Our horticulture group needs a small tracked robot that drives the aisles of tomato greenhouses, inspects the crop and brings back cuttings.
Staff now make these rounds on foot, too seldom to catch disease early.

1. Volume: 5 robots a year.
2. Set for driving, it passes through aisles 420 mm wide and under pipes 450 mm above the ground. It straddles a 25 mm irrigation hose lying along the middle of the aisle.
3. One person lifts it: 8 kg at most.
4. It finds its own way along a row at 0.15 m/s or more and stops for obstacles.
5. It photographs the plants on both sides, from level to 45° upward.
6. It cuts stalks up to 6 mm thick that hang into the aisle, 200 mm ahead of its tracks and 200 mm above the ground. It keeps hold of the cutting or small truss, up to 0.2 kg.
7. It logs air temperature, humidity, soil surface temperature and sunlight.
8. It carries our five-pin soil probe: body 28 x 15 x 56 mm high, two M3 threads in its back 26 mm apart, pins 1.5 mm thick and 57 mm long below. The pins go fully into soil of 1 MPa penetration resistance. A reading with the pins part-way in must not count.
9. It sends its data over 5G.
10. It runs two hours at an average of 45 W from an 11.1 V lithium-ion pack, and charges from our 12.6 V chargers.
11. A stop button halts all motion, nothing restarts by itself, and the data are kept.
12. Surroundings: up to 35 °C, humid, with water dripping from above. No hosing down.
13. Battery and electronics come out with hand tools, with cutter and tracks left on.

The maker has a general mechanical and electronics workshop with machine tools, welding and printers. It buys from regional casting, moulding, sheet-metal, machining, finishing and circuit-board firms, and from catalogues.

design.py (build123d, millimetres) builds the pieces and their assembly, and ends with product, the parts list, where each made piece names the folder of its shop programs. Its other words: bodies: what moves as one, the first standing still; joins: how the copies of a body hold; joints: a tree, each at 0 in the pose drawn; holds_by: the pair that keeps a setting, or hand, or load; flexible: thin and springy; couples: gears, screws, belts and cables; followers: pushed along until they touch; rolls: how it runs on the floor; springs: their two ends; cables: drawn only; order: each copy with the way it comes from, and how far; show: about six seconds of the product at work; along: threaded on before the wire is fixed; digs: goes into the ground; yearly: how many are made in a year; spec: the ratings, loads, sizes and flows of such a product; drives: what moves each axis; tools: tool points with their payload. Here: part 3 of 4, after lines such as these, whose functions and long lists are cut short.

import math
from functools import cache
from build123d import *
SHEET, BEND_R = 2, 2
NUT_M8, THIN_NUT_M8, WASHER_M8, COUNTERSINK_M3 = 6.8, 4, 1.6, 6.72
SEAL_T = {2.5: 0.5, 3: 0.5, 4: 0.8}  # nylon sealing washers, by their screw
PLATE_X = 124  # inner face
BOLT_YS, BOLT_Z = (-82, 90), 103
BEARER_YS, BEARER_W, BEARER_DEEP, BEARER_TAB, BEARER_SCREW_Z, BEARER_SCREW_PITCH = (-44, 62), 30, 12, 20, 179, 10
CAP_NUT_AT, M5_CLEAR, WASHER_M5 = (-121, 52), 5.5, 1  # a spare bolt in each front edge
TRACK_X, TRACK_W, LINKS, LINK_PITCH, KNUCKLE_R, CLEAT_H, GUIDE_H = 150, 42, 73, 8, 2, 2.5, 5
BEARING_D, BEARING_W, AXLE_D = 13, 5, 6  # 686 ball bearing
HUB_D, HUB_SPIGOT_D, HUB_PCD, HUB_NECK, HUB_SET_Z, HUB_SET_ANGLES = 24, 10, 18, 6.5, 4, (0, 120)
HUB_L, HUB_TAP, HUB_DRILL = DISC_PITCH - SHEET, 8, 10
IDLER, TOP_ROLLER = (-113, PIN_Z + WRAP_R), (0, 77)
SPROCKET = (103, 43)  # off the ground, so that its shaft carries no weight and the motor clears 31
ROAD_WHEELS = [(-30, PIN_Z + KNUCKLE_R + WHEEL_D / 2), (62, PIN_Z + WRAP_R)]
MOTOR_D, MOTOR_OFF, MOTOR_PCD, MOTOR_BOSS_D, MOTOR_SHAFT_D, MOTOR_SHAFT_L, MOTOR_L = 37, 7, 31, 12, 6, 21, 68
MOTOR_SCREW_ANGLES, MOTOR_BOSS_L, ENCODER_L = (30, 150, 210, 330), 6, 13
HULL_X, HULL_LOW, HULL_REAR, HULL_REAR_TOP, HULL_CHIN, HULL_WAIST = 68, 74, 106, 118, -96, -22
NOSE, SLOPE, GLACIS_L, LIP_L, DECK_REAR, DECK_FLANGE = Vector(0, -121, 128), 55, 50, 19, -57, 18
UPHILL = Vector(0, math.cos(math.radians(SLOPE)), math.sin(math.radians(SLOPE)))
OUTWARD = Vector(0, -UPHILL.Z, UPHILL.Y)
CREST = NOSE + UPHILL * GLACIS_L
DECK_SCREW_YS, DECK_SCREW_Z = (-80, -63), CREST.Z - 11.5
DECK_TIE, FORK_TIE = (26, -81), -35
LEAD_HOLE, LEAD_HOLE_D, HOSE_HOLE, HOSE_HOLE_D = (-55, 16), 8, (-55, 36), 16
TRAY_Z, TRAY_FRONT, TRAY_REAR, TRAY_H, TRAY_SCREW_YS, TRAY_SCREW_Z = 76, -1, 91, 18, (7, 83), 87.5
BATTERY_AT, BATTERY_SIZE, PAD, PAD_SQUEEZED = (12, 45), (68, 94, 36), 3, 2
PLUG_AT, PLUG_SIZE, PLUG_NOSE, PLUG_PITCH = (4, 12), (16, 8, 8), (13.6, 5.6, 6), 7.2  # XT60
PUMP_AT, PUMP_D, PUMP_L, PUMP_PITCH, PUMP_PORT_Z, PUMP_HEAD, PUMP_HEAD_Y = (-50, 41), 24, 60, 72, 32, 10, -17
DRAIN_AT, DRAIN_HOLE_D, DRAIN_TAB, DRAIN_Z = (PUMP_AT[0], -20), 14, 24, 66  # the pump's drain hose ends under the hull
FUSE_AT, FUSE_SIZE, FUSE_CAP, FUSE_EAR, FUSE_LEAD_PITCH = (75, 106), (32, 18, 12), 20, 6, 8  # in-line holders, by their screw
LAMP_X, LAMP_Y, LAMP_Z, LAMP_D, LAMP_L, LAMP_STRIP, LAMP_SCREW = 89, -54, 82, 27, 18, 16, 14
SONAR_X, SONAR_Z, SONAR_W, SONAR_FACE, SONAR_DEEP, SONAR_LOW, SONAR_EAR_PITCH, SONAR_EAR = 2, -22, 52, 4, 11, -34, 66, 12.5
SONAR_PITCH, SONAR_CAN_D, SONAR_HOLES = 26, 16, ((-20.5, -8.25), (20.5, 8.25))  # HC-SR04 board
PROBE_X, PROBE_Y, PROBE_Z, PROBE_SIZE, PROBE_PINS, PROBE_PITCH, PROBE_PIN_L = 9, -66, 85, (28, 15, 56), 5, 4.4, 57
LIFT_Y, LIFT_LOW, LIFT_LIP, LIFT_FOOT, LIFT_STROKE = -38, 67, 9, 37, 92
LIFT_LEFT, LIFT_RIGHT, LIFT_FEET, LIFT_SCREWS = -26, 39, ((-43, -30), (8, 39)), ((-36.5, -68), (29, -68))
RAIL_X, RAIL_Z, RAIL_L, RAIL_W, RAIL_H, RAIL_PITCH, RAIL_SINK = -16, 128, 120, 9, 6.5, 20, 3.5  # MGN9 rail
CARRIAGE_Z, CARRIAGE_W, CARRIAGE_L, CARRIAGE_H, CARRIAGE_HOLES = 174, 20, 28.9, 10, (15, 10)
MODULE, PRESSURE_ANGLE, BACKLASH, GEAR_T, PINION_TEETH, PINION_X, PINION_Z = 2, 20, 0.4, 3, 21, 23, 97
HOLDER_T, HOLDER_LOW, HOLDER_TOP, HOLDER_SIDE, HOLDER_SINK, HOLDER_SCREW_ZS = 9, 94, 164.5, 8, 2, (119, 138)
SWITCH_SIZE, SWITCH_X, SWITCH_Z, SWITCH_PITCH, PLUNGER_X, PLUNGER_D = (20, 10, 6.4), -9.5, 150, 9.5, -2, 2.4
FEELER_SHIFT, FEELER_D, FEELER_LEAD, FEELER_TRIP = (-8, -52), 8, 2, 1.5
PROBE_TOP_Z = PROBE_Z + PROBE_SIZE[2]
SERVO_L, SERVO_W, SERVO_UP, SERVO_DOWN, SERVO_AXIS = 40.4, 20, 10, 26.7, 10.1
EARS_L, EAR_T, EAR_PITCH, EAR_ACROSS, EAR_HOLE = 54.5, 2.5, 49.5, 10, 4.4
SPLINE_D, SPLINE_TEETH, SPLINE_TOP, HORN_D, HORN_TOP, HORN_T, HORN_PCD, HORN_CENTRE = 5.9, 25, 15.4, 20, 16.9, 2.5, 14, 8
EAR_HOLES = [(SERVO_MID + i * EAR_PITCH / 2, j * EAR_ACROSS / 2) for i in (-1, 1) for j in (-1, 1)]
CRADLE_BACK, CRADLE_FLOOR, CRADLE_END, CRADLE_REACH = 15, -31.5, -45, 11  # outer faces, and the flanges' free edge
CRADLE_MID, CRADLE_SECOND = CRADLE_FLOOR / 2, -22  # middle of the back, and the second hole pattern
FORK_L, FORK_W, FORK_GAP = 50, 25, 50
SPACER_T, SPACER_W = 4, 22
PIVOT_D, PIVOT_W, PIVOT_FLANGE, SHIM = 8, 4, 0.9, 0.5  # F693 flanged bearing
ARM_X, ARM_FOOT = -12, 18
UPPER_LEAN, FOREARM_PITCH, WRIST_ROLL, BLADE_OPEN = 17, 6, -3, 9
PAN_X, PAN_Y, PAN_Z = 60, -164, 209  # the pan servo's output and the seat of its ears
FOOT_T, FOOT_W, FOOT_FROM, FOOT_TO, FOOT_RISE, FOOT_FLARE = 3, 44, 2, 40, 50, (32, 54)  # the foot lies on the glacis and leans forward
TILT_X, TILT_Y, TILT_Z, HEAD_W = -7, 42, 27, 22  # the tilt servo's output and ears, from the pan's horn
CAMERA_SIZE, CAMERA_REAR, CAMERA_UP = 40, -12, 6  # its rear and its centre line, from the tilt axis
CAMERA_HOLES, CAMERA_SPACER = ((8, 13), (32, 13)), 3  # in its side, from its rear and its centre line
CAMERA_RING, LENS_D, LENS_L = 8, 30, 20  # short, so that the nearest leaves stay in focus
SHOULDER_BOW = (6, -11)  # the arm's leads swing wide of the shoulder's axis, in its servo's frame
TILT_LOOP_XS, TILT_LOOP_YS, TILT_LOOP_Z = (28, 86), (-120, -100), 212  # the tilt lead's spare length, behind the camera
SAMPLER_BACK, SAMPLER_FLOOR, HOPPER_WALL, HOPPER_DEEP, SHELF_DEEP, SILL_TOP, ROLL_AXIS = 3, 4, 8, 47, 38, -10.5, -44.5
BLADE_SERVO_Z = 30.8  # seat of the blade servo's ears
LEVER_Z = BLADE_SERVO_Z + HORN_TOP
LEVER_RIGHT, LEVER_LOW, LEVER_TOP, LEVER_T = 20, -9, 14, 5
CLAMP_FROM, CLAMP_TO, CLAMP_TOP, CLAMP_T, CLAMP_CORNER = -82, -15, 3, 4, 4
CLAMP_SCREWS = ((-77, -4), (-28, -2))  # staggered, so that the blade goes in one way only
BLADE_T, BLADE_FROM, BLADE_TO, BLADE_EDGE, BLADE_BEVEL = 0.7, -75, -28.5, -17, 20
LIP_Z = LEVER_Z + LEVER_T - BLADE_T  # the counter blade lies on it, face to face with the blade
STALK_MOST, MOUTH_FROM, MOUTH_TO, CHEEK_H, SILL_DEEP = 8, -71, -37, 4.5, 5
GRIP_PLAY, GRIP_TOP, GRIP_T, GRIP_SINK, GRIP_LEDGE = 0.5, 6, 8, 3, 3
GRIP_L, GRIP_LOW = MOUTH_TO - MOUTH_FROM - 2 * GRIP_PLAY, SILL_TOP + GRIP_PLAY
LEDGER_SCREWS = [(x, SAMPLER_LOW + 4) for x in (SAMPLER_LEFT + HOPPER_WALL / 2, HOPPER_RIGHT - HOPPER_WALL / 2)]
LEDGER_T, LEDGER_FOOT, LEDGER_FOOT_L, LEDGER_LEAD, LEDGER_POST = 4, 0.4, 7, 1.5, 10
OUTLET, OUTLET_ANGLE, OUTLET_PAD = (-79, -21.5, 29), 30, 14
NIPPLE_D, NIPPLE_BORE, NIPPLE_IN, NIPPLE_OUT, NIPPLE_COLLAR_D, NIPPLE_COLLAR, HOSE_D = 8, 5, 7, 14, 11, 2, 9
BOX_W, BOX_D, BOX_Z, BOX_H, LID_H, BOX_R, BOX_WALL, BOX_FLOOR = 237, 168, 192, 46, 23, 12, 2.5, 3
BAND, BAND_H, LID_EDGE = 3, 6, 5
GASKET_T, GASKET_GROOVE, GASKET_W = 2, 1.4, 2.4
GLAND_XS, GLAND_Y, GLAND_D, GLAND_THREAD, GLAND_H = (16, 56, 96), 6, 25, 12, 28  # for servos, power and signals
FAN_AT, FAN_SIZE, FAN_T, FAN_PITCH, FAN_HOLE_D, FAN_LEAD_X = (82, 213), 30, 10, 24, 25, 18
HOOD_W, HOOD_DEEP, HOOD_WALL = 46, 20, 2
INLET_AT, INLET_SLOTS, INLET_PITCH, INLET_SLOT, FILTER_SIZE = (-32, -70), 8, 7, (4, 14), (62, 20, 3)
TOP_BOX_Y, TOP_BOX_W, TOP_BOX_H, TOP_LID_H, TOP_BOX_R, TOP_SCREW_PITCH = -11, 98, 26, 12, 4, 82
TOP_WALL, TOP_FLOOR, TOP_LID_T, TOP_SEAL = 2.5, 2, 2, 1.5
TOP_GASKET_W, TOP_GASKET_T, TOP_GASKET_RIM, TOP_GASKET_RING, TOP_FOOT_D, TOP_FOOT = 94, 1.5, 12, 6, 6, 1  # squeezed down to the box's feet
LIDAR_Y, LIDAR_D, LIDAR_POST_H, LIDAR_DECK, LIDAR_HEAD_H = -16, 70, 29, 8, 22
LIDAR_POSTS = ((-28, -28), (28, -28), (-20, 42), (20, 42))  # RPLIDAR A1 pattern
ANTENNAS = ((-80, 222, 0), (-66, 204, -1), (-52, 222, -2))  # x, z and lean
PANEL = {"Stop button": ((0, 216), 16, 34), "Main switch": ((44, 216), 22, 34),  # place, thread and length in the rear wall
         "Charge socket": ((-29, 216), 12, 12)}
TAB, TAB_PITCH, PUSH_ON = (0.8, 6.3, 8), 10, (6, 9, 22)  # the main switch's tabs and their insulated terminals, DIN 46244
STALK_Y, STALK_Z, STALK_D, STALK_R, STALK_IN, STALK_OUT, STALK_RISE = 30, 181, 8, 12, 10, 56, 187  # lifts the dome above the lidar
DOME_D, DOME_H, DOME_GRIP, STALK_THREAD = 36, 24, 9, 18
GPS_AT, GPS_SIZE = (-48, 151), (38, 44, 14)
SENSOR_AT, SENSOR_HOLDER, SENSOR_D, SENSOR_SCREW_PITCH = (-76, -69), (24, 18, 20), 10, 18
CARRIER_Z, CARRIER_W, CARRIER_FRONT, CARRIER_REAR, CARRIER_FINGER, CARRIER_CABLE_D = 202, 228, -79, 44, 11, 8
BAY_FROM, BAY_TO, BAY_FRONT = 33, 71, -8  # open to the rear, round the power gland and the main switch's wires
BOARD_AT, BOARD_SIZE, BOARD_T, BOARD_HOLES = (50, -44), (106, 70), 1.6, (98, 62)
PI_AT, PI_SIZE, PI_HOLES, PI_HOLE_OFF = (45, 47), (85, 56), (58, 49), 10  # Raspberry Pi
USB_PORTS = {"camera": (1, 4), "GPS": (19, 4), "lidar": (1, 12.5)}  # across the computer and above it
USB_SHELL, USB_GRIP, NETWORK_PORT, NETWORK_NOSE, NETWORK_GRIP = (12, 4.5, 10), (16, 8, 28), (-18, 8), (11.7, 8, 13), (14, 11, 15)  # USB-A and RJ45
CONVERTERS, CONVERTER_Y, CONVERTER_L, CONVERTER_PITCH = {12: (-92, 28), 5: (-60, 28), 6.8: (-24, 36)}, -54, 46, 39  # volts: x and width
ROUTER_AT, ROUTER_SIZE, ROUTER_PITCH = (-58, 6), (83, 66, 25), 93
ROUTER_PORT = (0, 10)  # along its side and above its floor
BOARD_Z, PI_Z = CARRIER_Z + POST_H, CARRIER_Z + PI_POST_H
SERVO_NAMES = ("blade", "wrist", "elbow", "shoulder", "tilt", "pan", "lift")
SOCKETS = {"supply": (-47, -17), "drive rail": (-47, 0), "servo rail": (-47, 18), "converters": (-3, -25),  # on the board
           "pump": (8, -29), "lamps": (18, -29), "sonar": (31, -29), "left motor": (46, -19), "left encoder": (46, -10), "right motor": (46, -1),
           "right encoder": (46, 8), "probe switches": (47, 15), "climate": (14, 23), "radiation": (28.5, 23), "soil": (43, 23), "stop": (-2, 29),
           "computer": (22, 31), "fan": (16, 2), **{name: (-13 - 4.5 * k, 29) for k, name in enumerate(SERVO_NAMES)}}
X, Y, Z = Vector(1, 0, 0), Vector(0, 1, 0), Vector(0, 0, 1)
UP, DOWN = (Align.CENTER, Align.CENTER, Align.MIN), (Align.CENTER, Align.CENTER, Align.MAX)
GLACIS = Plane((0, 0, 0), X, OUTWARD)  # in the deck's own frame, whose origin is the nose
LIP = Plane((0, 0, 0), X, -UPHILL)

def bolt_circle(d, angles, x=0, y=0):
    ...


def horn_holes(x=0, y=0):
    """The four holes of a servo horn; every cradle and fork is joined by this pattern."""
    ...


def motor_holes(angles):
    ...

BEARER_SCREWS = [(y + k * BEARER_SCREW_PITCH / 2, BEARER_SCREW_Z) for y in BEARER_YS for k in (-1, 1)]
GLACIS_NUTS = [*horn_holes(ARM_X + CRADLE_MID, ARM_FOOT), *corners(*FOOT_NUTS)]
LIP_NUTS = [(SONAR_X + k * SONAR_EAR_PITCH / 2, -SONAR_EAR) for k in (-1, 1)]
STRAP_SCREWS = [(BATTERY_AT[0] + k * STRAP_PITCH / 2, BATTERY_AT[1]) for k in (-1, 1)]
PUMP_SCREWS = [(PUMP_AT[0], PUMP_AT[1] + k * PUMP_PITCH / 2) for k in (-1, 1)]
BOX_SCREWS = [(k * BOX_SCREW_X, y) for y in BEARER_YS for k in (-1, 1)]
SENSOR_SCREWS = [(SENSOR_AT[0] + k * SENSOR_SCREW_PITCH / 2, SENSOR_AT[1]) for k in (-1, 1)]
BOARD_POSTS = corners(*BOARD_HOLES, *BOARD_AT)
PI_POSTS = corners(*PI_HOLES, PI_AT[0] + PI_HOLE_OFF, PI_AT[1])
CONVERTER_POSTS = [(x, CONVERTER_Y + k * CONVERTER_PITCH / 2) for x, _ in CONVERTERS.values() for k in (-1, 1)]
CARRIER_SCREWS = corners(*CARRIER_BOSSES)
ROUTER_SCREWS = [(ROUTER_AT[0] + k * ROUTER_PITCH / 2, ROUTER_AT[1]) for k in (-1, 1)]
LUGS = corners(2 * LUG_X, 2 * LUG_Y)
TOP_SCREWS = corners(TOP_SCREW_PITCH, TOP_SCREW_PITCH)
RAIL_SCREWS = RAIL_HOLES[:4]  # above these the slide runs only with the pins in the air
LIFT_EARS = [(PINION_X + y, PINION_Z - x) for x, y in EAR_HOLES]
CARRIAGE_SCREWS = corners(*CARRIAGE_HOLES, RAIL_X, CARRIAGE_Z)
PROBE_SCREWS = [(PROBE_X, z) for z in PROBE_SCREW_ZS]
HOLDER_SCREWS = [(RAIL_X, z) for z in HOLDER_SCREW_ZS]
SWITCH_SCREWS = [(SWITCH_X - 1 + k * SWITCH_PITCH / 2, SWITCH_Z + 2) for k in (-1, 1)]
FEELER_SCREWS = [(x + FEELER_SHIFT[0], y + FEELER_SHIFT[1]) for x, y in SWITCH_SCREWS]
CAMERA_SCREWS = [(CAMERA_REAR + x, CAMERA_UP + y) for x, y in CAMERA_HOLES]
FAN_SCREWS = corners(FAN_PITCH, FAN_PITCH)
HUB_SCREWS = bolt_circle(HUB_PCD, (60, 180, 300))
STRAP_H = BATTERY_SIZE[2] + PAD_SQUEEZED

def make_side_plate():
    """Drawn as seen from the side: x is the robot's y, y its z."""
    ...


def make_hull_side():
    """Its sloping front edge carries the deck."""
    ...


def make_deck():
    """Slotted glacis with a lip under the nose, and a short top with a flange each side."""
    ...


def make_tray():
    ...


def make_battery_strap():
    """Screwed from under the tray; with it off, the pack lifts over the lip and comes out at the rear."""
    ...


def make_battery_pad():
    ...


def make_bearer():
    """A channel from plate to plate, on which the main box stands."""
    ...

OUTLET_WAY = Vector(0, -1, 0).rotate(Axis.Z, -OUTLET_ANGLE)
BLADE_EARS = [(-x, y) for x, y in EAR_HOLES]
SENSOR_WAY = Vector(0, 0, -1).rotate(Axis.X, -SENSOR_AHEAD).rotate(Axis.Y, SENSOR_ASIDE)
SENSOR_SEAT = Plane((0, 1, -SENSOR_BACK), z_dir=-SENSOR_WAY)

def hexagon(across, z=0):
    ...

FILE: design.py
def make_conduit_bush():
    with BuildPart() as bush:
        extrude(hexagon(GLAND_D + 5), 4)
        Cylinder(GLAND_D / 2, GLAND_THREAD, align=DOWN)
        Hole(GLAND_D / 2 - 2.5)
    return bush.part


# ======== Where each copy lies, written in the order of assembly
PLACES, BODIES, JOINS = {}, {"frame": []}, []


def frame(origin, x, z):
    return Location(Plane(origin, x, z))


def way(place, sign=1):
    return [round(sign * v, 5) + 0 for v in place.z_axis.direction]


def point(place, x=0, y=0, z=0):
    return (place * Pos(x, y, z)).position


def put(piece, place, body="frame"):
    """Adds a copy and gives its name."""
    PLACES.setdefault(piece, []).append(place)
    name = f"{piece}-{len(PLACES[piece])}"
    BODIES.setdefault(body, []).append(name)
    return name


def step(copies, towards=None, travel=150):
    names = copies if isinstance(copies, list) else [copies]
    return {"put": names} if towards is None else {"put": names, "from": list(towards), "travel": travel}


def group(name, steps, towards, travel=300):
    return [{"group": name, "steps": steps}, step("@" + name, towards, travel)]


def on(place, points, z=0, flip=False):
    """Places at points of a frame, pointing along its z or against it."""
    return [place * Pos(*p, z) * Rot(180 * flip, 0, 0) for p in points]


def fit(piece, places, body="frame", into=None, join="press", travel=60, then=None):
    """One step for parts that come along their own axis; 'then' is a second move, sideways."""
    names = [put(piece, p, body) for p in places]
    if into:
        JOINS.extend([name, into, join] for name in names)
    if then is not None:
        return {"put": names, "path": [way(places[0], travel), list(then)]}
    return step(names, way(places[0]), travel)


def sealed(screw, d, places):
    """Screws through a wall of a box, each on a nylon washer."""
    return [fit(f"Sealing washer M{d}", places, travel=100), fit(screw, [p * Pos(0, 0, SEAL_T[d]) for p in places], travel=100)]


def servo(place, turn, fixed, moving, kind="Servo"):
    """Case, output and horn; the horn is turned to the link that it drives."""
    output = place * Rot(0, 0, turn)
    unit = [put(f"{kind} case", place, fixed), put(f"{kind} output", output, moving)]
    horn = put("Servo horn", output, moving)
    SERVOS[moving] = unit
    return step(unit, way(place)), step(horn, way(place))


def ear_nuts(place, body, bracket):
    return fit("Clinch nut M3", on(place, EAR_HOLES, -SHEET, True), body, into=bracket)


def ear_screws(place, body):
    return fit("Screw M3x8", on(place, EAR_HOLES, EAR_T), body)


def horn_screws(place, body, grip=SHEET):
    """One length serves every horn: through the thinnest link, its tips stay 1.3 clear of the servo's case."""
    return [fit("Screw M3x6", on(place, [(0, 0)], HORN_TOP), body), fit("Screw M3x6", on(place, horn_holes(), HORN_TOP + grip), body)]


def pivot(place, fork, fork_body, cradle_body):
    """The flanged bearing opposite a horn, with its shim and screw."""
    seat = place * Pos(0, 0, CRADLE_FLOOR - SHIM - PIVOT_W)
    rings = [put("Pivot outer ring", seat, fork_body), put("Pivot inner ring", seat, cradle_body)]
    JOINS.append([rings[0], fork, "press"])
    return [step(put("Shim ring", place * Pos(0, 0, CRADLE_FLOOR - SHIM), cradle_body), point(place, 1) - place.position, 60),
            step(rings, way(place, -1), 40), fit("Screw M3x8", on(seat, [(0, 0)], 0, True), cradle_body, travel=40)]


def side_frame(side, x):
    """On a plate's face, with z pointing outward and y up."""
    return frame((side * x, 0, 0), Y * side, X * side)


def across(side, points):
    return [(side * y, z) for y, z in points]


SERVOS, TRACKS = {}, {}
SIDES = {"left": -1, "right": 1}
WHEELS = {"idler": IDLER, "front wheel": ROAD_WHEELS[0], "rear wheel": ROAD_WHEELS[1], "top roller": TOP_ROLLER}
FLOOR = Location()
DECK = Pos(NOSE)
SLOPED = DECK * GLACIS.location

UPPER = Vector(0, math.sin(math.radians(UPPER_LEAN)), math.cos(math.radians(UPPER_LEAN)))
FORWARD = Vector(0, -math.cos(math.radians(FOREARM_PITCH)), math.sin(math.radians(FOREARM_PITCH)))
SHOULDER_AT = point(SLOPED, ARM_X, ARM_FOOT, FORK_L)
ELBOW_AT = SHOULDER_AT + UPPER * (FORK_L - CRADLE_END)
BASE_FORK, SHOULDER = frame(SHOULDER_AT, OUTWARD, X), frame(SHOULDER_AT, -UPPER, X)
ELBOW_FORK, ELBOW = frame(ELBOW_AT, UPPER, X), frame(ELBOW_AT, FORWARD.cross(X), X)
WRIST = frame(point(ELBOW, 0, CRADLE_BACK + SPACER_T - CRADLE_FLOOR, CRADLE_MID + CRADLE_SECOND), -X, FORWARD)
ROLL = WRIST * Rot(0, 0, 180 + WRIST_ROLL)
SAMPLER = ROLL * Pos(-ROLL_AXIS, 0, HORN_TOP)
BLADE_SERVO = SAMPLER * Pos(0, 0, BLADE_SERVO_Z) * Rot(0, 0, 180)
LEVER = SAMPLER * Pos(0, 0, LEVER_Z) * Rot(0, 0, -BLADE_OPEN)
NIPPLE = SAMPLER * frame(OUTLET, Z, OUTLET_WAY)
PAN = Pos(PAN_X, PAN_Y, PAN_Z) * Rot(0, 0, 180)
PAN_HEAD = Pos(PAN_X, PAN_Y, PAN_Z + HORN_TOP)
TILT_HORN = PAN_HEAD * frame((TILT_X, TILT_Y, TILT_Z), X, -Y)
TILT = TILT_HORN * Rot(0, 0, 180)
CAMERA = TILT_HORN * frame((CAMERA_REAR, CAMERA_UP, HORN_TOP + SHEET + CAMERA_SPACER + CAMERA_SIZE / 2), -Z, X)
LENS = CAMERA * Pos(0, 0, CAMERA_SIZE + CAMERA_RING)
LIFT_FACE, PROBE_BACK = frame((0, LIFT_Y, 0), X, -Y), frame((0, PROBE_Y, 0), X, -Y)
LIFT_SERVO = frame((PINION_X, LIFT_Y + SHEET + EAR_T, PINION_Z), -Z, -Y)
SONAR = DECK * frame((SONAR_X, SONAR_FACE + SONAR_DEEP, SONAR_Z), X, -Y)
LID_Z = BOX_Z + BOX_H
LID_TOP = Pos(0, TOP_BOX_Y, LID_Z + LID_H)
TOP_BOX = LID_TOP * Pos(0, 0, TOP_FOOT)
LIDAR = Pos(0, LIDAR_Y, TOP_BOX.position.Z + TOP_BOX_H + TOP_LID_H)
LIDAR_HEAD = LIDAR * Pos(0, 0, LIDAR_POST_H + LIDAR_DECK)
REAR_WALL = frame((0, BOX_D / 2, 0), -X, Y)
CHARGE_FUSE, MAIN_FUSE = side_frame(1, HULL_X + SHEET) * Pos(FUSE_AT), side_frame(1, HULL_X) * Pos(FUSE_AT) * Rot(180, 0, 0)
FAN = REAR_WALL * Pos(-FAN_AT[0], FAN_AT[1])
CLIMATE = Pos(*SENSOR_AT, BOX_Z) * SENSOR_SEAT.location
ROUTER_JACK = frame((ROUTER_AT[0] + ROUTER_SIZE[0] / 2, ROUTER_AT[1] + ROUTER_PORT[0], CARRIER_Z + SHEET + ROUTER_PORT[1]), Y, X)


def port(y, z):
    """The mouth of one of the computer's sockets."""
    return frame((PI_AT[0] - PI_SIZE[0] / 2 - 2, PI_AT[1] + y, PI_Z + BOARD_T + z), -Y, -X)


def lug(piece, dx=0, dz=0):
    """A terminal at the back of a part in the rear wall."""
    (x, z), _, length = PANEL[piece]
    return Vector(x + dx, BOX_D / 2 - length, z + dz)


def switch_tab(side):
    """The root of one of the main switch's tabs: 1 from the fuse, -1 to the board."""
    return frame(lug("Main switch", side * TAB_PITCH / 2) + Y * TAB[2], X, -Y)


def hull_side(side):
    """With its two long bolts, the inner nuts that set the width, and a headlamp."""
    inside, outside, bolts = side_frame(side, HULL_X), side_frame(side, HULL_X + SHEET), across(side, [(y, BOLT_Z) for y in BOLT_YS])
    lamp = frame((side * LAMP_X, LAMP_Y, LAMP_Z), X, -Y)
    bracket = put("Lamp bracket", frame((side * (HULL_X + SHEET), LAMP_Y, LAMP_Z), X * side, Z * side))
    screw = across(side, [(LAMP_Y + LAMP_SCREW, LAMP_Z)])
    return [step(put("Hull side", frame((side * (HULL_X + SHEET / 2) - SHEET / 2, 0, 0), Y, X))),
            fit("Hull bolt", on(inside, bolts, 0, True), travel=90),
            fit("Nut M8", on(outside, bolts), travel=90),
            fit("Nut M8", on(side_frame(side, PLATE_X), bolts, -WASHER_M8 - NUT_M8)),
            fit("Washer M8", on(side_frame(side, PLATE_X), bolts, -WASHER_M8)),
            *group(f"lamp {side}", [step(bracket), fit("Clinch nut M3", on(outside, screw, SHEET), into=bracket),
                                    fit("Headlamp", [lamp]), fit("Screw M4x8", on(lamp, [(0, 0)], -SHEET, True))], X * side),
            fit("Screw M3x6", on(inside, screw, 0, True))]


def fuses():
    """Back to back on the right hull side, a hand's length from the pack's plug; both are reached from the rear."""
    return [fit("Fuse holder", [MAIN_FUSE]) | {"from": [0, 0, 1]}, fit("Charge fuse holder", [CHARGE_FUSE]),
            fit("Screw M3x12", on(CHARGE_FUSE, [(0, 0)], SHEET)), fit("Locknut M3", on(MAIN_FUSE, [(0, 0)], SHEET), travel=10, then=Z * 60)]

def probe_lift():
    """Bracket, rail, servo, rack and probe; two screws from below hold it all. The play in the servo's ears sets the mesh."""
    bracket, body, pinion = put("Lift bracket", FLOOR), "slide", LIFT_SERVO * Rot(0, 0, 90)
    guide = [put("Rail", LIFT_FACE * Pos(RAIL_X, RAIL_Z)), put("Carriage", LIFT_FACE * Pos(RAIL_X, CARRIAGE_Z), body)]
    unit, horn = servo(LIFT_SERVO, 90, "frame", "lift pinion", "Lift servo")
    rack_back, probe_y = LIFT_FACE * Pos(0, 0, CARRIAGE_H + SHEET), PROBE_Y - PROBE_SIZE[1] / 2
    rack = put("Rack", rack_back, body)
    switch = [put("Probe switch", PROBE_BACK, body), put("Switch plunger", Pos(PLUNGER_X, PROBE_Y - SWITCH_SIZE[2] / 2, PROBE_TOP_Z), "plunger")]
    shift = Pos(FEELER_SHIFT[0], 0, FEELER_SHIFT[1])
    feeler = [put("Feeler switch", shift * PROBE_BACK, body), put("Feeler button", shift * PLACES["Switch plunger"][0], "feeler")]
    holder = [step(put("Probe holder", PROBE_BACK, body)), step(switch, -Y), step(feeler, -Y),
              fit("Switch screw", on(PROBE_BACK, SWITCH_SCREWS + FEELER_SCREWS, SWITCH_SIZE[2]), body),
              step(put("Probe spring", Pos(PROBE_X, probe_y, PROBE_TOP_Z), body), -Z), step(put("Soil probe", Pos(PROBE_X, probe_y, PROBE_Z), "probe"), -Z),
              fit("Shoulder screw 4x6", on(PROBE_BACK, PROBE_SCREWS, 0, True), "probe")]
    return [step(bracket), fit("Clinch nut M3", on(LIFT_FACE, RAIL_SCREWS, -SHEET, True), into=bracket),
            fit("Clinch nut M3", on(LIFT_FACE, LIFT_EARS), into=bracket), step(guide, -Y), fit("Rail screw", on(LIFT_FACE, RAIL_SCREWS, RAIL_H - RAIL_SINK)),
            unit | {"from": [0, 1, 0]}, fit("Screw M3x8", on(LIFT_SERVO, EAR_HOLES, 0, True)), horn,
            fit("Lift pinion", [pinion * Pos(0, 0, HORN_TOP)], "lift pinion"), *horn_screws(pinion, "lift pinion", GEAR_T),
            fit("Rack spacer", [LIFT_FACE * Pos(RAIL_X, CARRIAGE_Z, CARRIAGE_H)], body),
            *group("rack", [step(rack), fit("Clinch nut M3", on(rack_back, HOLDER_SCREWS, 0, True), body, into=rack)], -Y),
            fit("Shim ring", on(rack_back, CARRIAGE_SCREWS, GEAR_T), body), fit("Screw M3x8", on(rack_back, CARRIAGE_SCREWS, GEAR_T + SHIM), body),
            *group("probe", holder, -Y), fit("Screw M3x16", on(PROBE_BACK, HOLDER_SCREWS, -HOLDER_SINK), body)]


def tie(place, sheet, body="frame"):
    name = put("Cable tie", place, body)
    JOINS.append([name, sheet, "tie"])
    return {"put": [name], "in_place": "tied"}


def deck():
    """With the sonar, the probe's lift, and the nuts for the feet of the arm and the camera mount."""
    sheet = put("Deck", DECK)
    sonar = [step(put("Sonar holder", DECK * Pos(SONAR_X, 0, 0))), step(put("Sonar", SONAR), Y),
             fit("Tapping screw 2.2", on(SONAR, SONAR_HOLES, -BOARD_T, True))]
    return [step(sheet),
            fit("Clinch nut M3", on(SLOPED, GLACIS_NUTS, -SHEET, True), into=sheet, travel=100),
            fit("Clinch nut M3", on(DECK * LIP.location, LIP_NUTS, -SHEET, True), into=sheet, travel=12, then=OUTWARD * -100),
            *[fit("Clinch nut M3", on(side_frame(s, HULL_X), across(s, [(y, DECK_SCREW_Z) for y in DECK_SCREW_YS]), -SHEET, True), into=sheet, travel=10,
                  then=Z * -80) for s in (-1, 1)],
            fit("Hose grommet", on(SLOPED, [HOSE_HOLE])), *group("sonar", sonar, -UPHILL), fit("Screw M3x8", on(DECK * LIP.location, LIP_NUTS, 3)),
            fit("Clinch nut M3", on(FLOOR, LIFT_SCREWS, CREST.Z), into=sheet), *group("probe lift", probe_lift(), -Z),
            fit("Screw M3x6", on(FLOOR, LIFT_SCREWS, CREST.Z - 2 * SHEET, True), travel=160)]


def tray():
    """With the battery, the sampler's suction pump and the grommet that grips its drain hose."""
    sheet, floor = put("Tray", Pos(0, 0, TRAY_Z)), TRAY_Z + SHEET
    pad = put("Battery pad", Pos(*BATTERY_AT, floor))
    pack, strap = put("Battery", Pos(*BATTERY_AT, floor + PAD_SQUEEZED)), put("Battery strap", Pos(*BATTERY_AT, floor))
    JOINS.append([pad, sheet, "glue"])
    return [step(sheet), fit("Clinch nut M3", on(FLOOR, PUMP_SCREWS, TRAY_Z, True), into=sheet),
            *[fit("Clinch nut M3", on(side_frame(s, HULL_X), across(s, [(y, TRAY_SCREW_Z) for y in TRAY_SCREW_YS]), -SHEET, True), into=sheet, travel=10,
                  then=Z * 60) for s in (-1, 1)],
            step(pad, Z), step(pack, Z), *group("strap", [step(strap), fit("Clinch nut M3", on(FLOOR, STRAP_SCREWS, floor + SHEET), into=strap)], Z),
            fit("Screw M3x6", on(FLOOR, STRAP_SCREWS, TRAY_Z, True)), fit("Battery plug", [Pos(*PLUG_AT, floor + STRAP_H + PLUG_SIZE[2])], into=pack),
            step(put("Suction pump", Pos(*PUMP_AT, floor)), Z), fit("Screw M3x6", on(FLOOR, PUMP_SCREWS, floor + 2)),
            fit("Drain grommet", on(FLOOR, [DRAIN_AT], floor))]


def running_gear(name, side):
    """A side plate with its motor, sprocket, wheels and track."""
    inside, outside, middle = side_frame(side, PLATE_X), side_frame(side, PLATE_X + SHEET), side_frame(side, TRACK_X)
    plate, body = put("Side plate", frame((side * (PLATE_X + SHEET / 2) - SHEET / 2, 0, 0), Y, X)), f"{name} sprocket"
    motor, spare = inside * Pos(side * SPROCKET[0], SPROCKET[1]), across(side, [CAP_NUT_AT])
    hub = motor * Pos(0, 0, TRACK_X - PLATE_X - HUB_L / 2)
    drive = [put("Gear motor", motor), put("Motor shaft", motor, body)]
    discs = [put("Sprocket disc", hub * Pos(0, 0, z), body) for z in (-SHEET, HUB_L)]
    sprocket = [step(put("Sprocket hub", hub, body)), step(discs[0], X * -side), fit("Screw M3x8", on(hub, HUB_SCREWS, -SHEET, True), body),
                step(discs[1], X * side), fit("Screw M3x8", on(hub, HUB_SCREWS, HUB_L + SHEET), body)]
    steps = [step(plate), step(drive, X * -side), fit("Motor screw", on(motor, motor_holes(MOTOR_SCREW_ANGLES), SHEET)),
             fit("Spare bolt", on(outside, spare)), fit("Washer M5", on(inside, spare, 0, True)), fit("Cap nut M5", on(inside, spare, -WASHER_M5, True)),
             fit("Hub shim", [motor * Pos(0, 0, MOTOR_BOSS_L)], body), *group(body, sprocket, X * side)]
    for angle, grip in zip(HUB_SET_ANGLES, (0.5, 0)):
        steps.append(fit("Set screw M4", [hub * Rot(0, 0, angle) * Pos(MOTOR_SHAFT_D / 2 - grip + 8, 0, HUB_SET_Z) * Rot(0, 90, 0)], body))
    wheels = {}
    for role, centre in WHEELS.items():
        at, body = across(side, [centre]), f"{name} {role}"
        wheels[body] = put("Wheel", on(middle, at)[0], body)
        bearings = [[put("Bearing outer ring", p, body), put("Bearing inner ring", p)] for z in (-BEARING_W, 0) for p in on(middle, at, z)]
        JOINS.extend([rings[0], wheels[body], "press"] for rings in bearings)
        steps += [fit("Wheel standoff", on(outside, at)), *group(body, [step(wheels[body]), *[step(rings, X * side) for rings in bearings]], X * side),
                  fit("Axle screw", on(middle, at, BEARING_W)), fit("Locknut M6", on(inside, at, 0, True))]
    track = put("Track", frame((side * TRACK_X, 0, 0), Y, X))
    TRACKS[name] = dict(track=track, drive=drive, discs=discs, wheels=wheels)
    steps.append({"put": [track], "in_place": "opened"})
    if side > 0:
        gps = put("GPS antenna", on(outside, [GPS_AT])[0])
        JOINS.append([gps, plate, "glue"])
        stalk = outside * Pos(STALK_Y, STALK_Z)
        mast = [step(put("Dome stalk", Pos(stalk.position))), step(put("Thin nut M8", stalk), -X),
                fit("Radiation sensor", [Pos(stalk.position + Vector(STALK_OUT, 0, STALK_RISE - DOME_GRIP))])]
        steps += [step(gps, X), *group("stalk", mast, X), fit("Nut M8", on(stalk, [(0, 0)], -SHEET, True))]
    return steps


def side_nuts(side):
    bolts, outside = across(side, [(y, BOLT_Z) for y in BOLT_YS]), side_frame(side, PLATE_X + SHEET)
    return [fit("Washer M8", on(outside, bolts)), fit("Nut M8", on(outside, bolts, WASHER_M8))]


def bearer(y):
    sheet, holes = put("Bearer", Pos(0, y, BOX_Z)), [p for p in BEARER_SCREWS if abs(p[0] - y) < BEARER_W]
    nuts = [fit("Clinch nut M4", on(side_frame(s, PLATE_X), across(s, holes), -SHEET, True), into=sheet, travel=10, then=Z * -40) for s in (-1, 1)]
    return [*group(f"bearer {y}", [step(sheet), *nuts, fit("Clinch nut M4", on(FLOOR, [p for p in BOX_SCREWS if p[1] == y], BOX_Z - SHEET, True),
                                                           into=sheet)], Z),
            *[fit("Screw M4x8", on(side_frame(s, PLATE_X + SHEET), across(s, holes))) for s in (-1, 1)]]


def upper_arm():
    bracket, fork, body = put("Shoulder cradle", SHOULDER, "upper arm"), put("Fork", ELBOW_FORK, "upper arm"), "upper arm"
    end, holes = SHOULDER * Plane.YZ.offset(CRADLE_END).location, horn_holes(0, CRADLE_MID)
    unit, horn = servo(SHOULDER, between(SHOULDER, BASE_FORK), body, "frame", "Shoulder servo")
    return fork, [step(bracket), ear_nuts(SHOULDER, body, bracket), fit("Clinch nut M3", on(end, holes, SHEET), body, into=bracket, travel=100),
                  fit("Clinch nut M3", on(SHOULDER, [(0, 0)], CRADLE_FLOOR + SHEET), body, into=bracket),
                  step(fork, UPPER), fit("Screw M3x6", on(end, holes, -SHEET, True), body, travel=90), unit, ear_screws(SHOULDER, body), horn]


def between(fixed, moving):
    """The turn about their common z from one frame to another."""
    x = point(fixed.inverse() * moving, 1)
    return math.degrees(math.atan2(x.Y, x.X))


def sampler():
    """Hopper, on the wrist's horn, with the blade and its servo."""
    hopper, body = put("Hopper", SAMPLER, "sampler"), "sampler"
    inserts = [*on(SAMPLER, BLADE_EARS, BLADE_SERVO_Z), *on(SAMPLER, LEDGER_SCREWS, LIP_Z)]
    unit, horn = servo(BLADE_SERVO, 180 - BLADE_OPEN, body, "blade", "Blade servo")
    clamp, arm = put("Blade clamp", LEVER * Pos(0, 0, LEVER_T + BLADE_T), "blade"), put("Blade lever", LEVER, "blade")
    lever = [step(clamp), fit("Insert M3x4", on(LEVER, CLAMP_SCREWS, LEVER_T + BLADE_T + CLAMP_T), "blade", into=clamp),
             step(put("Blade", LEVER * Pos(0, 0, LEVER_T), "blade"), -FORWARD), step(arm, -FORWARD),
             fit("Blade screw", on(LEVER, CLAMP_SCREWS, 0, True), "blade"),
             fit("Grip pad", [LEVER * Pos(MOUTH_FROM + GRIP_PLAY, GRIP_LOW, GRIP_SINK - GRIP_T)], "blade", into=arm, join="glue")
             | {"from": list(-FORWARD)}]
    shear = SAMPLER * Pos(0, 0, LIP_Z + BLADE_T)
    return [*group("hopper", [step(hopper), fit("Insert M3x6", inserts, body, into=hopper), fit("Hose nipple", [NIPPLE], body, into=hopper, join="glue")],
                   FORWARD),
            *horn_screws(ROLL, body, SAMPLER_BACK), unit, ear_screws(BLADE_SERVO, body), horn,
            fit("Drive stud", on(LEVER, horn_holes(), 6 - HORN_T), "blade"),
            fit("Counter blade", [SAMPLER * Pos(0, 0, LIP_Z)], body), *group("lever", lever, FORWARD),
            fit("Lever screw", on(LEVER, [(0, 0)], LEVER_T), "blade"),
            fit("Ledger", [shear * Pos(0, 0, BLADE_T)], body), fit("Ledger spring", on(shear, LEDGER_SCREWS, BLADE_T + LEDGER_T), body),
            fit("Shoulder screw 4x10", on(shear, LEDGER_SCREWS), body)]


def forearm():
    """Two cradles, back to floor: the elbow's servo and the wrist's."""
    bracket, second, body = put("Servo cradle", ELBOW, "forearm"), put("Servo cradle", WRIST, "forearm"), "forearm"
    back = ELBOW * Plane.XZ.offset(-CRADLE_BACK).location
    elbow, elbow_horn = servo(ELBOW, between(ELBOW, ELBOW_FORK), body, "upper arm")
    wrist, wrist_horn = servo(WRIST, 180 + WRIST_ROLL, body, "sampler")
    return [step(bracket), ear_nuts(ELBOW, body, bracket), fit("Clinch nut M3", on(back, horn_holes(0, CRADLE_MID), SHEET), body, into=bracket),
            fit("Clinch nut M3", on(ELBOW, [(0, 0)], CRADLE_FLOOR + SHEET), body, into=bracket),
            step(put("Wrist spacer", WRIST * Pos(CRADLE_SECOND, 0, CRADLE_FLOOR - SPACER_T), body), FORWARD),
            *group("wrist cradle", [step(second), ear_nuts(WRIST, body, second)], FORWARD),
            fit("Button screw M3x10", on(WRIST, horn_holes(CRADLE_SECOND), CRADLE_FLOOR + SHEET), body),
            elbow, ear_screws(ELBOW, body), elbow_horn, wrist, ear_screws(WRIST, body), wrist_horn, *sampler()]


def arm():
    base = put("Fork", BASE_FORK)
    fork, upper = upper_arm()
    links = [*upper, *group("forearm", forearm(), UPPER), *horn_screws(ELBOW_FORK, "upper arm"), *pivot(ELBOW_FORK, fork, "upper arm", "forearm")]
    return [step(base, OUTWARD), fit("Screw M3x6", on(SLOPED, GLACIS_NUTS[:4], SHEET), travel=90),
            *group("arm", links, OUTWARD), *horn_screws(BASE_FORK, "frame"), *pivot(BASE_FORK, base, "frame", "upper arm"),
            tie(ELBOW_FORK * frame((FORK_TIE, 0, HORN_TOP), Y, X), fork, "upper arm")]


def camera_mount():
    """The pan servo stands upright in its foot and carries the tilt servo, whose horn carries the camera."""
    foot, head = put("Camera foot", FLOOR), put("Pan head", PAN_HEAD, "pan head")
    pan, pan_horn = servo(PAN, 0, "frame", "pan head")
    tilt, tilt_horn = servo(TILT, 0, "pan head", "camera")
    camera = [step(put("Camera", CAMERA, "camera")), fit("Lens", [LENS], "camera")]
    return [*group("camera foot", [step(foot), fit("Clinch nut M3", on(PAN, EAR_HOLES, -FOOT_T, True), into=foot)], OUTWARD),
            fit("Screw M3x8", on(SLOPED, GLACIS_NUTS[4:], FOOT_T), travel=120), pan, ear_screws(PAN, "frame"), pan_horn,
            *group("pan head", [step(head), ear_nuts(TILT, "pan head", head)], Z), *horn_screws(PAN, "pan head"),
            tilt | {"from": [0, 0, 1]}, ear_screws(TILT, "pan head"), tilt_horn,
            fit("Camera bracket", [TILT_HORN * Pos(0, 0, HORN_TOP)], "camera"), *horn_screws(TILT, "camera"),
            fit("Camera spacer", on(TILT_HORN, CAMERA_SCREWS, HORN_TOP + SHEET), "camera"), *group("camera", camera, Z),
            fit("Screw M3x10", on(TILT_HORN, CAMERA_SCREWS, HORN_TOP, True), "camera")]


def main_box():
    """With all that sits in its walls."""
    box, floor = put("Main box", Pos(0, 0, BOX_Z)), BOX_Z + BOX_FLOOR
    glands, sockets = [(x, GLAND_Y) for x in GLAND_XS], across(-1, [a[:2] for a in ANTENNAS])
    holder = put("Sensor holder", Pos(*SENSOR_AT, BOX_Z))
    return [step(box), fit("Gland", on(FLOOR, glands, BOX_Z, True)), fit("Gland nut", on(FLOOR, glands, floor)),
            fit("Antenna socket", on(REAR_WALL, sockets, -BOX_WALL, True), travel=20, then=Z * 80), fit("Socket nut", on(REAR_WALL, sockets)),
            fit("Fan", [FAN]), fit("Fan hood", [FAN]), fit("Screw M3x30", on(FAN, FAN_SCREWS, HOOD_DEEP)),
            fit("Locknut M3", on(FAN, FAN_SCREWS, -BOX_WALL, True), travel=12, then=Z * 80), *rear_panel(),
            fit("Filter mat", on(FLOOR, [INLET_AT], BOX_Z, True), into=box, join="glue"),
            *group("climate", [step(holder), fit("Climate sensor", [CLIMATE], into=holder, join="glue") | {"from": list(SENSOR_WAY)}], -Z),
            *sealed("Tapping screw 2.9", 3, on(FLOOR, SENSOR_SCREWS, floor))]


def rear_panel():
    steps = []
    for piece, (at, d, length) in PANEL.items():
        steps += [fit(piece, on(REAR_WALL, across(-1, [at]))), fit(f"Panel nut M{d}", on(REAR_WALL, across(-1, [at]), -BOX_WALL, True), travel=length,
                                                                   then=Z * 80)]
    return steps


def carrier():
    sheet, top = put("Carrier", Pos(0, 0, CARRIER_Z)), BOARD_Z + BOARD_T
    return [step(sheet), fit("Standoff M3", on(FLOOR, [*BOARD_POSTS, *CONVERTER_POSTS], CARRIER_Z), into=sheet),
            fit("Standoff M2.5", on(FLOOR, PI_POSTS, CARRIER_Z), into=sheet),
            fit("Clinch nut M3", on(FLOOR, ROUTER_SCREWS, CARRIER_Z, True), into=sheet), fit("Cable grommet", [Pos(*SENSOR_AT, CARRIER_Z + SHEET)]),
            fit("Router", [Pos(*ROUTER_AT, CARRIER_Z + SHEET)]), fit("Screw M3x6", on(FLOOR, ROUTER_SCREWS, CARRIER_Z + 2 * SHEET)),
            fit("Controller board", [Pos(*BOARD_AT, BOARD_Z)]), fit("Computer", [Pos(*PI_AT, PI_Z)]),
            *[fit(f"Converter {volts} V", [Pos(x, CONVERTER_Y, BOARD_Z)]) for volts, (x, _) in CONVERTERS.items()],
            fit("Screw M3x6", on(FLOOR, [*BOARD_POSTS, *CONVERTER_POSTS], top)), fit("Screw M2.5x8", on(FLOOR, PI_POSTS, PI_Z + BOARD_T))]


def plugs():
    return [fit("Network plug", [ROUTER_JACK], into="Router-1", travel=14, then=Z * 80),
            fit("Network plug", [port(*NETWORK_PORT)], into="Computer-1", travel=15, then=Z * 80),
            *[fit("USB plug", [port(*at)], into="Computer-1", travel=12, then=Z * 80) for at in USB_PORTS.values()]]


def lid():
    """With the junction box on its gasket, and the lidar. Its plug passes through the junction lid before the grommet goes in, then through the bush."""
    cap = put("Junction lid", TOP_BOX * Pos(0, 0, TOP_BOX_H))
    LIDAR_UNIT.extend([put("Lidar base", LIDAR), put("Lidar head", LIDAR_HEAD, "lidar head")])
    top = [step(cap), fit("Lidar grommet", [TOP_BOX * Pos(0, 0, TOP_BOX_H + TOP_LID_H)]), step(LIDAR_UNIT, Z),
           *sealed("Screw M2.5x8", 2.5, on(LIDAR, LIDAR_POSTS, -TOP_LID_T, True))]
    return [step(put("Main lid", Pos(0, 0, LID_Z))), fit("Junction gasket", [LID_TOP]), step(put("Junction box", TOP_BOX), Z),
            fit("Conduit bush", [TOP_BOX * Pos(0, 0, TOP_FLOOR)]), fit("Gland nut", on(LID_TOP, [(0, 0)], -BOX_FLOOR, True)), *group("lidar", top, Z),
            *sealed("Screw M3x35", 3, on(LID_TOP, TOP_SCREWS, -BOX_FLOOR, True))]


def hull_screws(side, ys, z):
    return fit("Screw M3x6", on(side_frame(side, HULL_X + SHEET), across(side, [(y, z) for y in ys])), travel=90)


LIDAR_UNIT = []
ORDER = [
    *tray(),
    *[s for name, side in SIDES.items() for s in (*group(f"{name} hull side", hull_side(side), X * side), hull_screws(side, TRAY_SCREW_YS, TRAY_SCREW_Z))],
    *fuses(), *group("deck", deck(), Z), *[hull_screws(side, DECK_SCREW_YS, DECK_SCREW_Z) for side in SIDES.values()],
    *arm(), *camera_mount(), tie(frame((*DECK_TIE, CREST.Z - SHEET), X, -Y), "Deck-1"),
    *[s for name, side in SIDES.items() for s in (*group(f"{name} running gear", running_gear(name, side), X * side), *side_nuts(side))],
    *[s for y in BEARER_YS for s in bearer(y)],
    *group("main box", main_box(), Z), *sealed("Screw M4x8", 4, on(FLOOR, BOX_SCREWS, BOX_Z + BOX_FLOOR)),
    # The supply's wires are joined while the box is empty, and the carrier comes down round them.
    fit("Push-on terminal", [switch_tab(side) for side in (1, -1)], into="Main switch-1", travel=20, then=Z * 80),
    *group("carrier", carrier(), Z), fit("Screw M3x8", on(FLOOR, CARRIER_SCREWS, CARRIER_Z + SHEET), travel=100), *plugs(),
    fit("Gasket", [Pos(0, 0, LID_Z - GASKET_GROOVE)]),
    *group("lid", lid(), Z), fit("Screw M4x12", on(FLOOR, LUGS, LID_Z + BAND_H)),
    *[step(put("Antenna", Pos(x, BOX_D / 2, z) * Rot(0, lean, 0)), Y) for x, z, lean in ANTENNAS],
]


def cable(d, cores, *route, side=X, radius=None):
    """Cores side by side through corner points, each rounded; a name among the points says which body carries those after it."""
    body, path = "frame", []
    for item in route:
        if isinstance(item, str):
            body = item
        else:
            path.append((body, Vector(item)))
    ways = [(b - a).normalized() for (_, a), (_, b) in zip(path, path[1:])]
    side = (side - ways[0] * side.dot(ways[0])).normalized() if len(cores) > 1 else side
    through = [(*path[0], ways[0], side)]
    for (body, corner), before, after in zip(path[1:], ways, ways[1:]):
        angle = before.get_angle(after)
        cut = (radius or (2.9 + len(cores) / 2) * d) * math.tan(math.radians(angle) / 2)
        through.append((body, corner - before * cut, before, side))
        side = side.rotate(Axis((0, 0, 0), before.cross(after)), angle)
        through.append((body, corner + after * cut, after, side))
    through.append((*path[-1], ways[-1], side))
    offsets = [(k - (len(cores) - 1) / 2) * d for k in range(len(cores))]
    return [{"d": d, "finish": finish, "through": [[b, [round(v, 2) for v in p + s * offset], [round(v, 4) for v in t]] for b, p, t, s in through]}
            for offset, finish in zip(offsets, cores)]


def socket(name, dy=0):
    x, y = SOCKETS[name]
    return Vector(BOARD_AT[0] + x, BOARD_AT[1] + y + dy, BOARD_TOP + 7)


def above(end, z):
    return Vector(end.X, end.Y, z)


def arch(start, end, z):
    return [start, above(start, z), above(end, z), end]


def gland(k, angle, low, high):
    """Up through a gland, beside the other cables in it; without an angle, in its middle."""
    (x, y), = bolt_circle(0 if angle is None else 11, [angle or 0], GLAND_XS[k], GLAND_Y)
    return [(x, y, low), (x, y, high)]


def to_socket(k, angle, name, low=148, high=240, dy=0):
    return [*gland(k, angle, low, high), above(socket(name, dy), high), socket(name, dy)]


def converter(volts, output):
    return Vector(CONVERTERS[volts][0] + 9, CONVERTER_Y + (17 if output else -17), BOARD_TOP + 10)


def usb(name, run, *before):
    """From a gland over the computer, and back into its plug from the left."""
    end = point(port(*USB_PORTS[name]), z=USB_GRIP[2])
    return [*before, end - X * run, end]


def fuse_lead(holder, across_it, run):
    """Out of the end of a fuse holder, and straight on."""
    return [point(holder, -FUSE_EAR - FUSE_SIZE[0] - x, across_it * FUSE_LEAD_PITCH / 2, FUSE_SIZE[2] / 2) for x in (0, run)]


def lead_start(place, length=8):
    return [point(place, SERVO_AXIS + x, 0, 4 - SERVO_DOWN) for x in (0, length)]


def servo_lead(name, place, *route):
    """Three cores, which leave the case side by side, to the servos' gland."""
    k = SERVO_NAMES.index(name)
    return cable(1.3, ("#5a3018 plastic", "#d0301c plastic", "#f08a24 plastic"), *route,
                 *to_socket(0, (210, 150, 270, 90, 330, 30, None)[k], name, 150, 230 + k),
                 side=point(place, y=1) - place.position)


def over_the_deck(name):
    """From the glacis through the deck's tie, and under the front bearer."""
    x = DECK_TIE[0] + 4 * (SERVO_NAMES.index(name) - 2.5)
    return [(x, -97, CREST.Z + 4), (x, -28, CREST.Z + 4), (x, -22, 150)]


def down_the_arm(name):
    """Over the elbow, through the tie on the fork's cheek, and in a bow round the shoulder's axis, which leaves it slack at full reach."""
    k = SERVO_NAMES.index(name)
    return [point(ELBOW, 22, 4 - 4 * k, 26), "upper arm", point(ELBOW_FORK, -20, 4 - 4 * k, 22), point(ELBOW_FORK, -46, 4 - 4 * k, 22),
            point(SHOULDER * Pos(SHOULDER_BOW), -3 * k, 0, 25 + 3 * k), "frame", point(SLOPED, 15 + 3 * k, 26, 16), *over_the_deck(name)]


def lamp_lead(side):
    x, z = side * LAMP_X, LAMP_Z + LAMP_D / 2 - 2
    return cable(1.3, PAIR, (x, LAMP_Y - 3, z), (x, -16, z), (x, -16, 136), *to_socket(1, 240 + 25 * side, "lamps", 136, 248 + side, side))


def motor_leads(name, side):
    """Its pair and its encoder's cable run behind the battery to the right side, and rise there clear of the hose and of the battery's way out."""
    x, y, z = side * (PLATE_X - MOTOR_L - ENCODER_L / 2), SPROCKET[0], SPROCKET[1] + MOTOR_OFF + MOTOR_D / 2
    leads = []
    for d, cores, what, dy, angle in ((1.8, PAIR, "motor", -3, -5 - 55 * side), (2.5, GREY, "encoder", 3, 90 - 20 * side)):
        lane, top = 54 + 3 * side, 238 - dy - side
        start = [(x, y + dy, z + 4), (x, y + dy, 84 + dy), (lane, y + dy - 2, 100)] if side < 0 else [(x, y + dy, z + 4), (x, y + dy, 90), (lane, y + dy, 116)]
        leads += cable(d, cores, *start, (lane, y + dy - 2, 146 + dy), *to_socket(1, angle, f"{name} {what}", 146 + dy, top))
    return leads


def battery_lead(pole, high, dy=0):
    """Up from a pole of the pack's plug, which takes a supply wire and a charge wire."""
    x, y = PLUG_AT[0] + pole * PLUG_PITCH / 2, PLUG_AT[1] + dy
    return [(x, y, PLUG_TOP), (x, y, high)]

def to_charge_socket(pole):
    """Up the second gland, down into the carrier's bay, and along the floor behind the carrier."""
    x, y, floor, end = BAY_TO - 6 + pole, 56 + pole, BOX_Z + BOX_FLOOR + 2, lug("Charge socket", 2 * pole)
    return [*gland(1, 355 - 10 * pole, 155, 216), (x, 18, 216), (x, 34, floor), (x, y, floor), (-14, y, floor), (end.X, y, end.Z), end]


def switch_lead(x, start, turn, dy):
    """From a switch on the probe's slide, through a loop that rolls as it sinks."""
    return cable(2, BLACK, "slide", start, above(start, turn), (x, -74, turn - 3), (x, -74, 92), "frame", (x - 6, -52, 84), (x - 6, -22, 84),
                 (x - 6, -22, 139 + dy), *gland(2, 120 + 12 * dy, 139 + dy, 232 + dy), above(socket("probe switches", dy), 232 + dy), socket("probe switches", dy))


def pigtail(x, z):
    start, end = Vector(x, ROUTER_AT[1] + ROUTER_SIZE[1] / 2 + 7, CARRIER_Z + SHEET + 16), Vector(x, BOX_D / 2 - BOX_WALL - 7, z)
    return cable(1.8, ["#b08058 plastic"], start, start + Y * 6, end - Y * 6, end)


BOARD_TOP, PLUG_TOP = BOARD_Z + BOARD_T, TRAY_Z + SHEET + STRAP_H + 2 * PLUG_SIZE[2]
PLUS, MINUS = ["red silicone"], ["black silicone"]
PAIR, BLACK, GREY = PLUS + MINUS, ["black rubber"], ["grey plastic"]
ROUTER_SIDE, PATCH = ROUTER_JACK.position.X, (point(ROUTER_JACK, 0, NETWORK_GRIP[1] / 2, 9), point(port(*NETWORK_PORT), 0, NETWORK_GRIP[1] / 2, 9))
HEADER = Vector(PI_AT[0] + 10, PI_AT[1] - 24.5, PI_Z + BOARD_T + 8.5)  # the computer's pin header
DOME = Vector(PLATE_X + SHEET + STALK_OUT, STALK_Y + 6, STALK_Z + STALK_RISE - DOME_GRIP)  # its lead runs down close beside the stalk
BESIDE_BOX = (BOX_W / 2 + PLATE_X) / 2

INLET = Vector(PUMP_AT[0], PUMP_AT[1] + PUMP_HEAD_Y + 1.5 * PUMP_HEAD, TRAY_Z + SHEET + PUMP_PORT_Z)
PROBE_TOP = Vector(PROBE_X + 11, PROBE_Y - PROBE_SIZE[1] / 2, PROBE_TOP_Z)
SWITCH_END = point(PROBE_BACK, SWITCH_X - 5, SWITCH_Z - SWITCH_SIZE[1] / 2, SWITCH_SIZE[2] / 2)
FEELER_END = SWITCH_END + Vector(FEELER_SHIFT[0] + 5, 0, FEELER_SHIFT[1] + SWITCH_SIZE[1])
SWITCH_IN, SWITCH_OUT = (point(switch_tab(side), z=PUSH_ON[2]) for side in (1, -1))
FAN_LEAD = Vector(FAN_AT[0] + FAN_LEAD_X, BOX_D / 2 + FAN_T - 4, FAN_AT[1])
TILT_LOOP = [(TILT_LOOP_XS[i], TILT_LOOP_YS[j], TILT_LOOP_Z) for i, j in ((1, 1), (1, 0), (0, 0))]

# The hose slides in its grommet; when the arm reaches out, the bight over the pump rolls forward and pays out 110.
HOSE = cable(HOSE_D, ["#ddd6c4 silicone"], "sampler", point(NIPPLE, z=NIPPLE_COLLAR), point(NIPPLE, z=42), (-113, -193, 180),
             "frame", (-93, -162, 160), point(SLOPED, *HOSE_HOLE, 20), point(SLOPED, *HOSE_HOLE, -24), INLET + (0, 83, 62), INLET + Y * 83, INLET, radius=28)
# What the pump draws falls to the ground from 10 under the tray, behind and beside the probe.
DRAIN = cable(HOSE_D, ["#ddd6c4 silicone"], INLET - Y * 3 * PUMP_HEAD, (*DRAIN_AT, INLET.Z), (*DRAIN_AT, DRAIN_Z), radius=28)
SUPPLY_WIRES = [
    *cable(3.4, PLUS, *battery_lead(1, 148), (60, 23, 134), *fuse_lead(MAIN_FUSE, -1, 14)[::-1]),
    *cable(3.4, PLUS, *fuse_lead(MAIN_FUSE, 1, 27), *gland(1, 150, 150, SWITCH_IN.Z), SWITCH_IN - Y * 6, SWITCH_IN),
    *cable(3.4, PLUS, SWITCH_OUT, SWITCH_OUT - Y * 25, above(SWITCH_OUT - Y * 25, 252), above(socket("supply", -3.6), 252), socket("supply", -3.6)),
    *cable(3.4, MINUS, *battery_lead(-1, 147), *gland(1, None, 147, 246), above(socket("supply", 3.6), 246), socket("supply", 3.6)),
    *cable(1.8, PLUS, *battery_lead(1, 141, 2.7), (24, 32, 132), (76, 29, 126), *fuse_lead(CHARGE_FUSE, 1, 8)[::-1]),
    *cable(1.8, PLUS, *fuse_lead(CHARGE_FUSE, -1, 20), (76, 17, 145), *to_charge_socket(1)),
    *cable(1.8, MINUS, *battery_lead(-1, 156, 2.7), (20, 28, 156), (62, 28, 156), *to_charge_socket(-1)),
    *cable(3.5, ["yellow plastic"], lug("Stop button", 0, -1), (2, 30, 215), (30, 12, 215), (36, 2, 236), above(socket("stop"), 236), socket("stop")),
    *cable(1.8, PAIR, *arch(socket("converters") + X * 2, converter(12, False), 249), side=Y),
    *cable(1.8, PAIR, *arch(socket("converters") - X * 2, converter(5, False), 244), side=Y),
    *cable(2.8, PAIR, *arch(socket("drive rail"), converter(6.8, False), 238), side=Y),
    *cable(2.8, PAIR, *arch(converter(6.8, True), socket("servo rail"), 238), radius=9),
    *cable(1.8, PAIR, *arch(converter(5, True), HEADER + X * 22, 247)),
    *cable(1, PAIR, FAN_LEAD, *arch(FAN_LEAD - Y * 14, socket("fan"), 248)),
    *cable(1.6, PAIR, converter(12, True), above(converter(12, True), 236), (ROUTER_SIDE + 9, -14, 236), (ROUTER_SIDE + 9, -14, 212), (ROUTER_SIDE, -14, 212)),
]
DRIVE_LEADS = [
    *[wire for name, side in SIDES.items() for wire in motor_leads(name, side)],
    *servo_lead("shoulder", SHOULDER, "upper arm", *lead_start(SHOULDER, 13), "frame", point(SLOPED, -8, -1, 24), point(SLOPED, 16, 1, 16),
                point(SLOPED, 22, 20, 7), *over_the_deck("shoulder")),
    *servo_lead("elbow", ELBOW, "forearm", *lead_start(ELBOW, 12), *down_the_arm("elbow")),
    *servo_lead("wrist", WRIST, "forearm", *lead_start(WRIST, 16), point(ELBOW, 23, 22, -56), *down_the_arm("wrist")),
    *servo_lead("blade", BLADE_SERVO, "sampler", *lead_start(BLADE_SERVO, 6.2), point(SAMPLER, -16.3, 22, 8),
                "forearm", point(WRIST, 12, -26, -4), point(ELBOW, 24, 18, -36), *down_the_arm("blade")),
    *servo_lead("pan", PAN, *lead_start(PAN, 14), (35, -122, 176), *over_the_deck("pan")),
    # The tilt servo swings round the pan axis, so its lead lies in a loop over the camera's foot, which opens as it pans.
    *servo_lead("tilt", TILT, "pan head", *lead_start(TILT, 12), point(PAN_HEAD, -30, 56, -6), "frame", *TILT_LOOP, *over_the_deck("tilt")),
    *servo_lead("lift", LIFT_SERVO, *lead_start(LIFT_SERVO, 7), point(LIFT_SERVO, SERVO_AXIS + 7, 22, -21),
                point(LIFT_SERVO, PINION_Z - 150, 22, -21)),
    *cable(1.3, PAIR, (PUMP_AT[0], PUMP_AT[1] + PUMP_L / 2, 91), (PUMP_AT[0], 84, 91), (-32, 84, 91), (-32, 84, 146),
           *to_socket(1, 190, "pump", 146, 244)),
    *lamp_lead(-1), *lamp_lead(1),
]
SIGNAL_LEADS = [
    # The camera's cable hangs in a loop behind the pan axis, and slides over the deck, where a bight pays out 60.
    *cable(3.5, ["#1c3cc8 plastic"], "camera", point(CAMERA, z=-3), point(CAMERA, z=-17), "pan head", point(PAN_HEAD, -32, 2, -10),
           "frame", (30, -140, 208), (46, -104, 200), (46, -92, 175), (46, -66, 175), (48, -48, 175), (52, -48, 108), (60, -16, 108), (66, -12, 146),
           *gland(2, 180, 146, 252), *usb("camera", 16, (30, 14, 252), (-43, 16, 250))),
    *cable(3, GREY, point(SONAR, 0, -6, -7.6), point(SONAR, 0, -6, -19), (44, -90, 104), (60, -90, 126), (60, -40, 142), *to_socket(2, 240, "sonar", 142, 244)),
    *cable(3, BLACK, "probe", PROBE_TOP, above(PROBE_TOP, 156), (41, -76, 156), (41, -76, 98), "frame", (62, -74, 98), (62, -74, 155), (60, -50, 155),
           (66, -30, 150), *to_socket(2, 300, "soil", 150, 236)),
    *switch_lead(-36, SWITCH_END, 133, 1), *switch_lead(-33, FEELER_END, 116, -1),
    *cable(2.5, GREY, CLIMATE.position, (*SENSOR_AT, BOX_Z - 4), (*SENSOR_AT, 240), (-10, -30, 240), above(socket("climate"), 250), socket("climate")),
    *cable(2.5, BLACK, DOME, above(DOME, STALK_Z + 16), (BESIDE_BOX, STALK_Y + 11, STALK_Z + 16), (BESIDE_BOX, STALK_Y + 11, 150),
           *to_socket(2, 60, "radiation", 150, 243)),
    *cable(3, BLACK, (PLATE_X + 9, GPS_AT[0], GPS_AT[1] + GPS_SIZE[1] / 2), (PLATE_X + 9, GPS_AT[0], 202), (BESIDE_BOX, -12, 202), (BESIDE_BOX, -12, 150),
           *gland(2, 0, 150, 251), *usb("GPS", 14, (70, 56, 251), (-42, 56, 251))),
    *cable(3, BLACK, (0, TOP_BOX_Y, LIDAR.position.Z + LIDAR_POST_H - 7), *usb("lidar", 12, point(TOP_BOX, z=-24), (-40, 6, 241))),
    *cable(4, GREY, *arch(*PATCH, 254), radius=8),
    *cable(3.5, GREY, *arch(socket("computer"), HEADER + X * 8, 251)),
    *[wire for x, z, _ in ANTENNAS for wire in pigtail(x, z)],
]


def copies(piece, shape):
    return [place * shape for place in PLACES[piece]]


if __name__ == "__main__":
    assembly = Compound(children=[
        *copies("Side plate", make_side_plate()),  # Side plate
        *copies("Hull side", make_hull_side()),  # Hull side
        *copies("Deck", make_deck()),  # Deck
        *copies("Tray", make_tray()),  # Tray
        *copies("Battery strap", make_battery_strap()),  # Battery strap
        *copies("Battery pad", make_battery_pad()),  # Battery pad
        *copies("Bearer", make_bearer()),  # Bearer
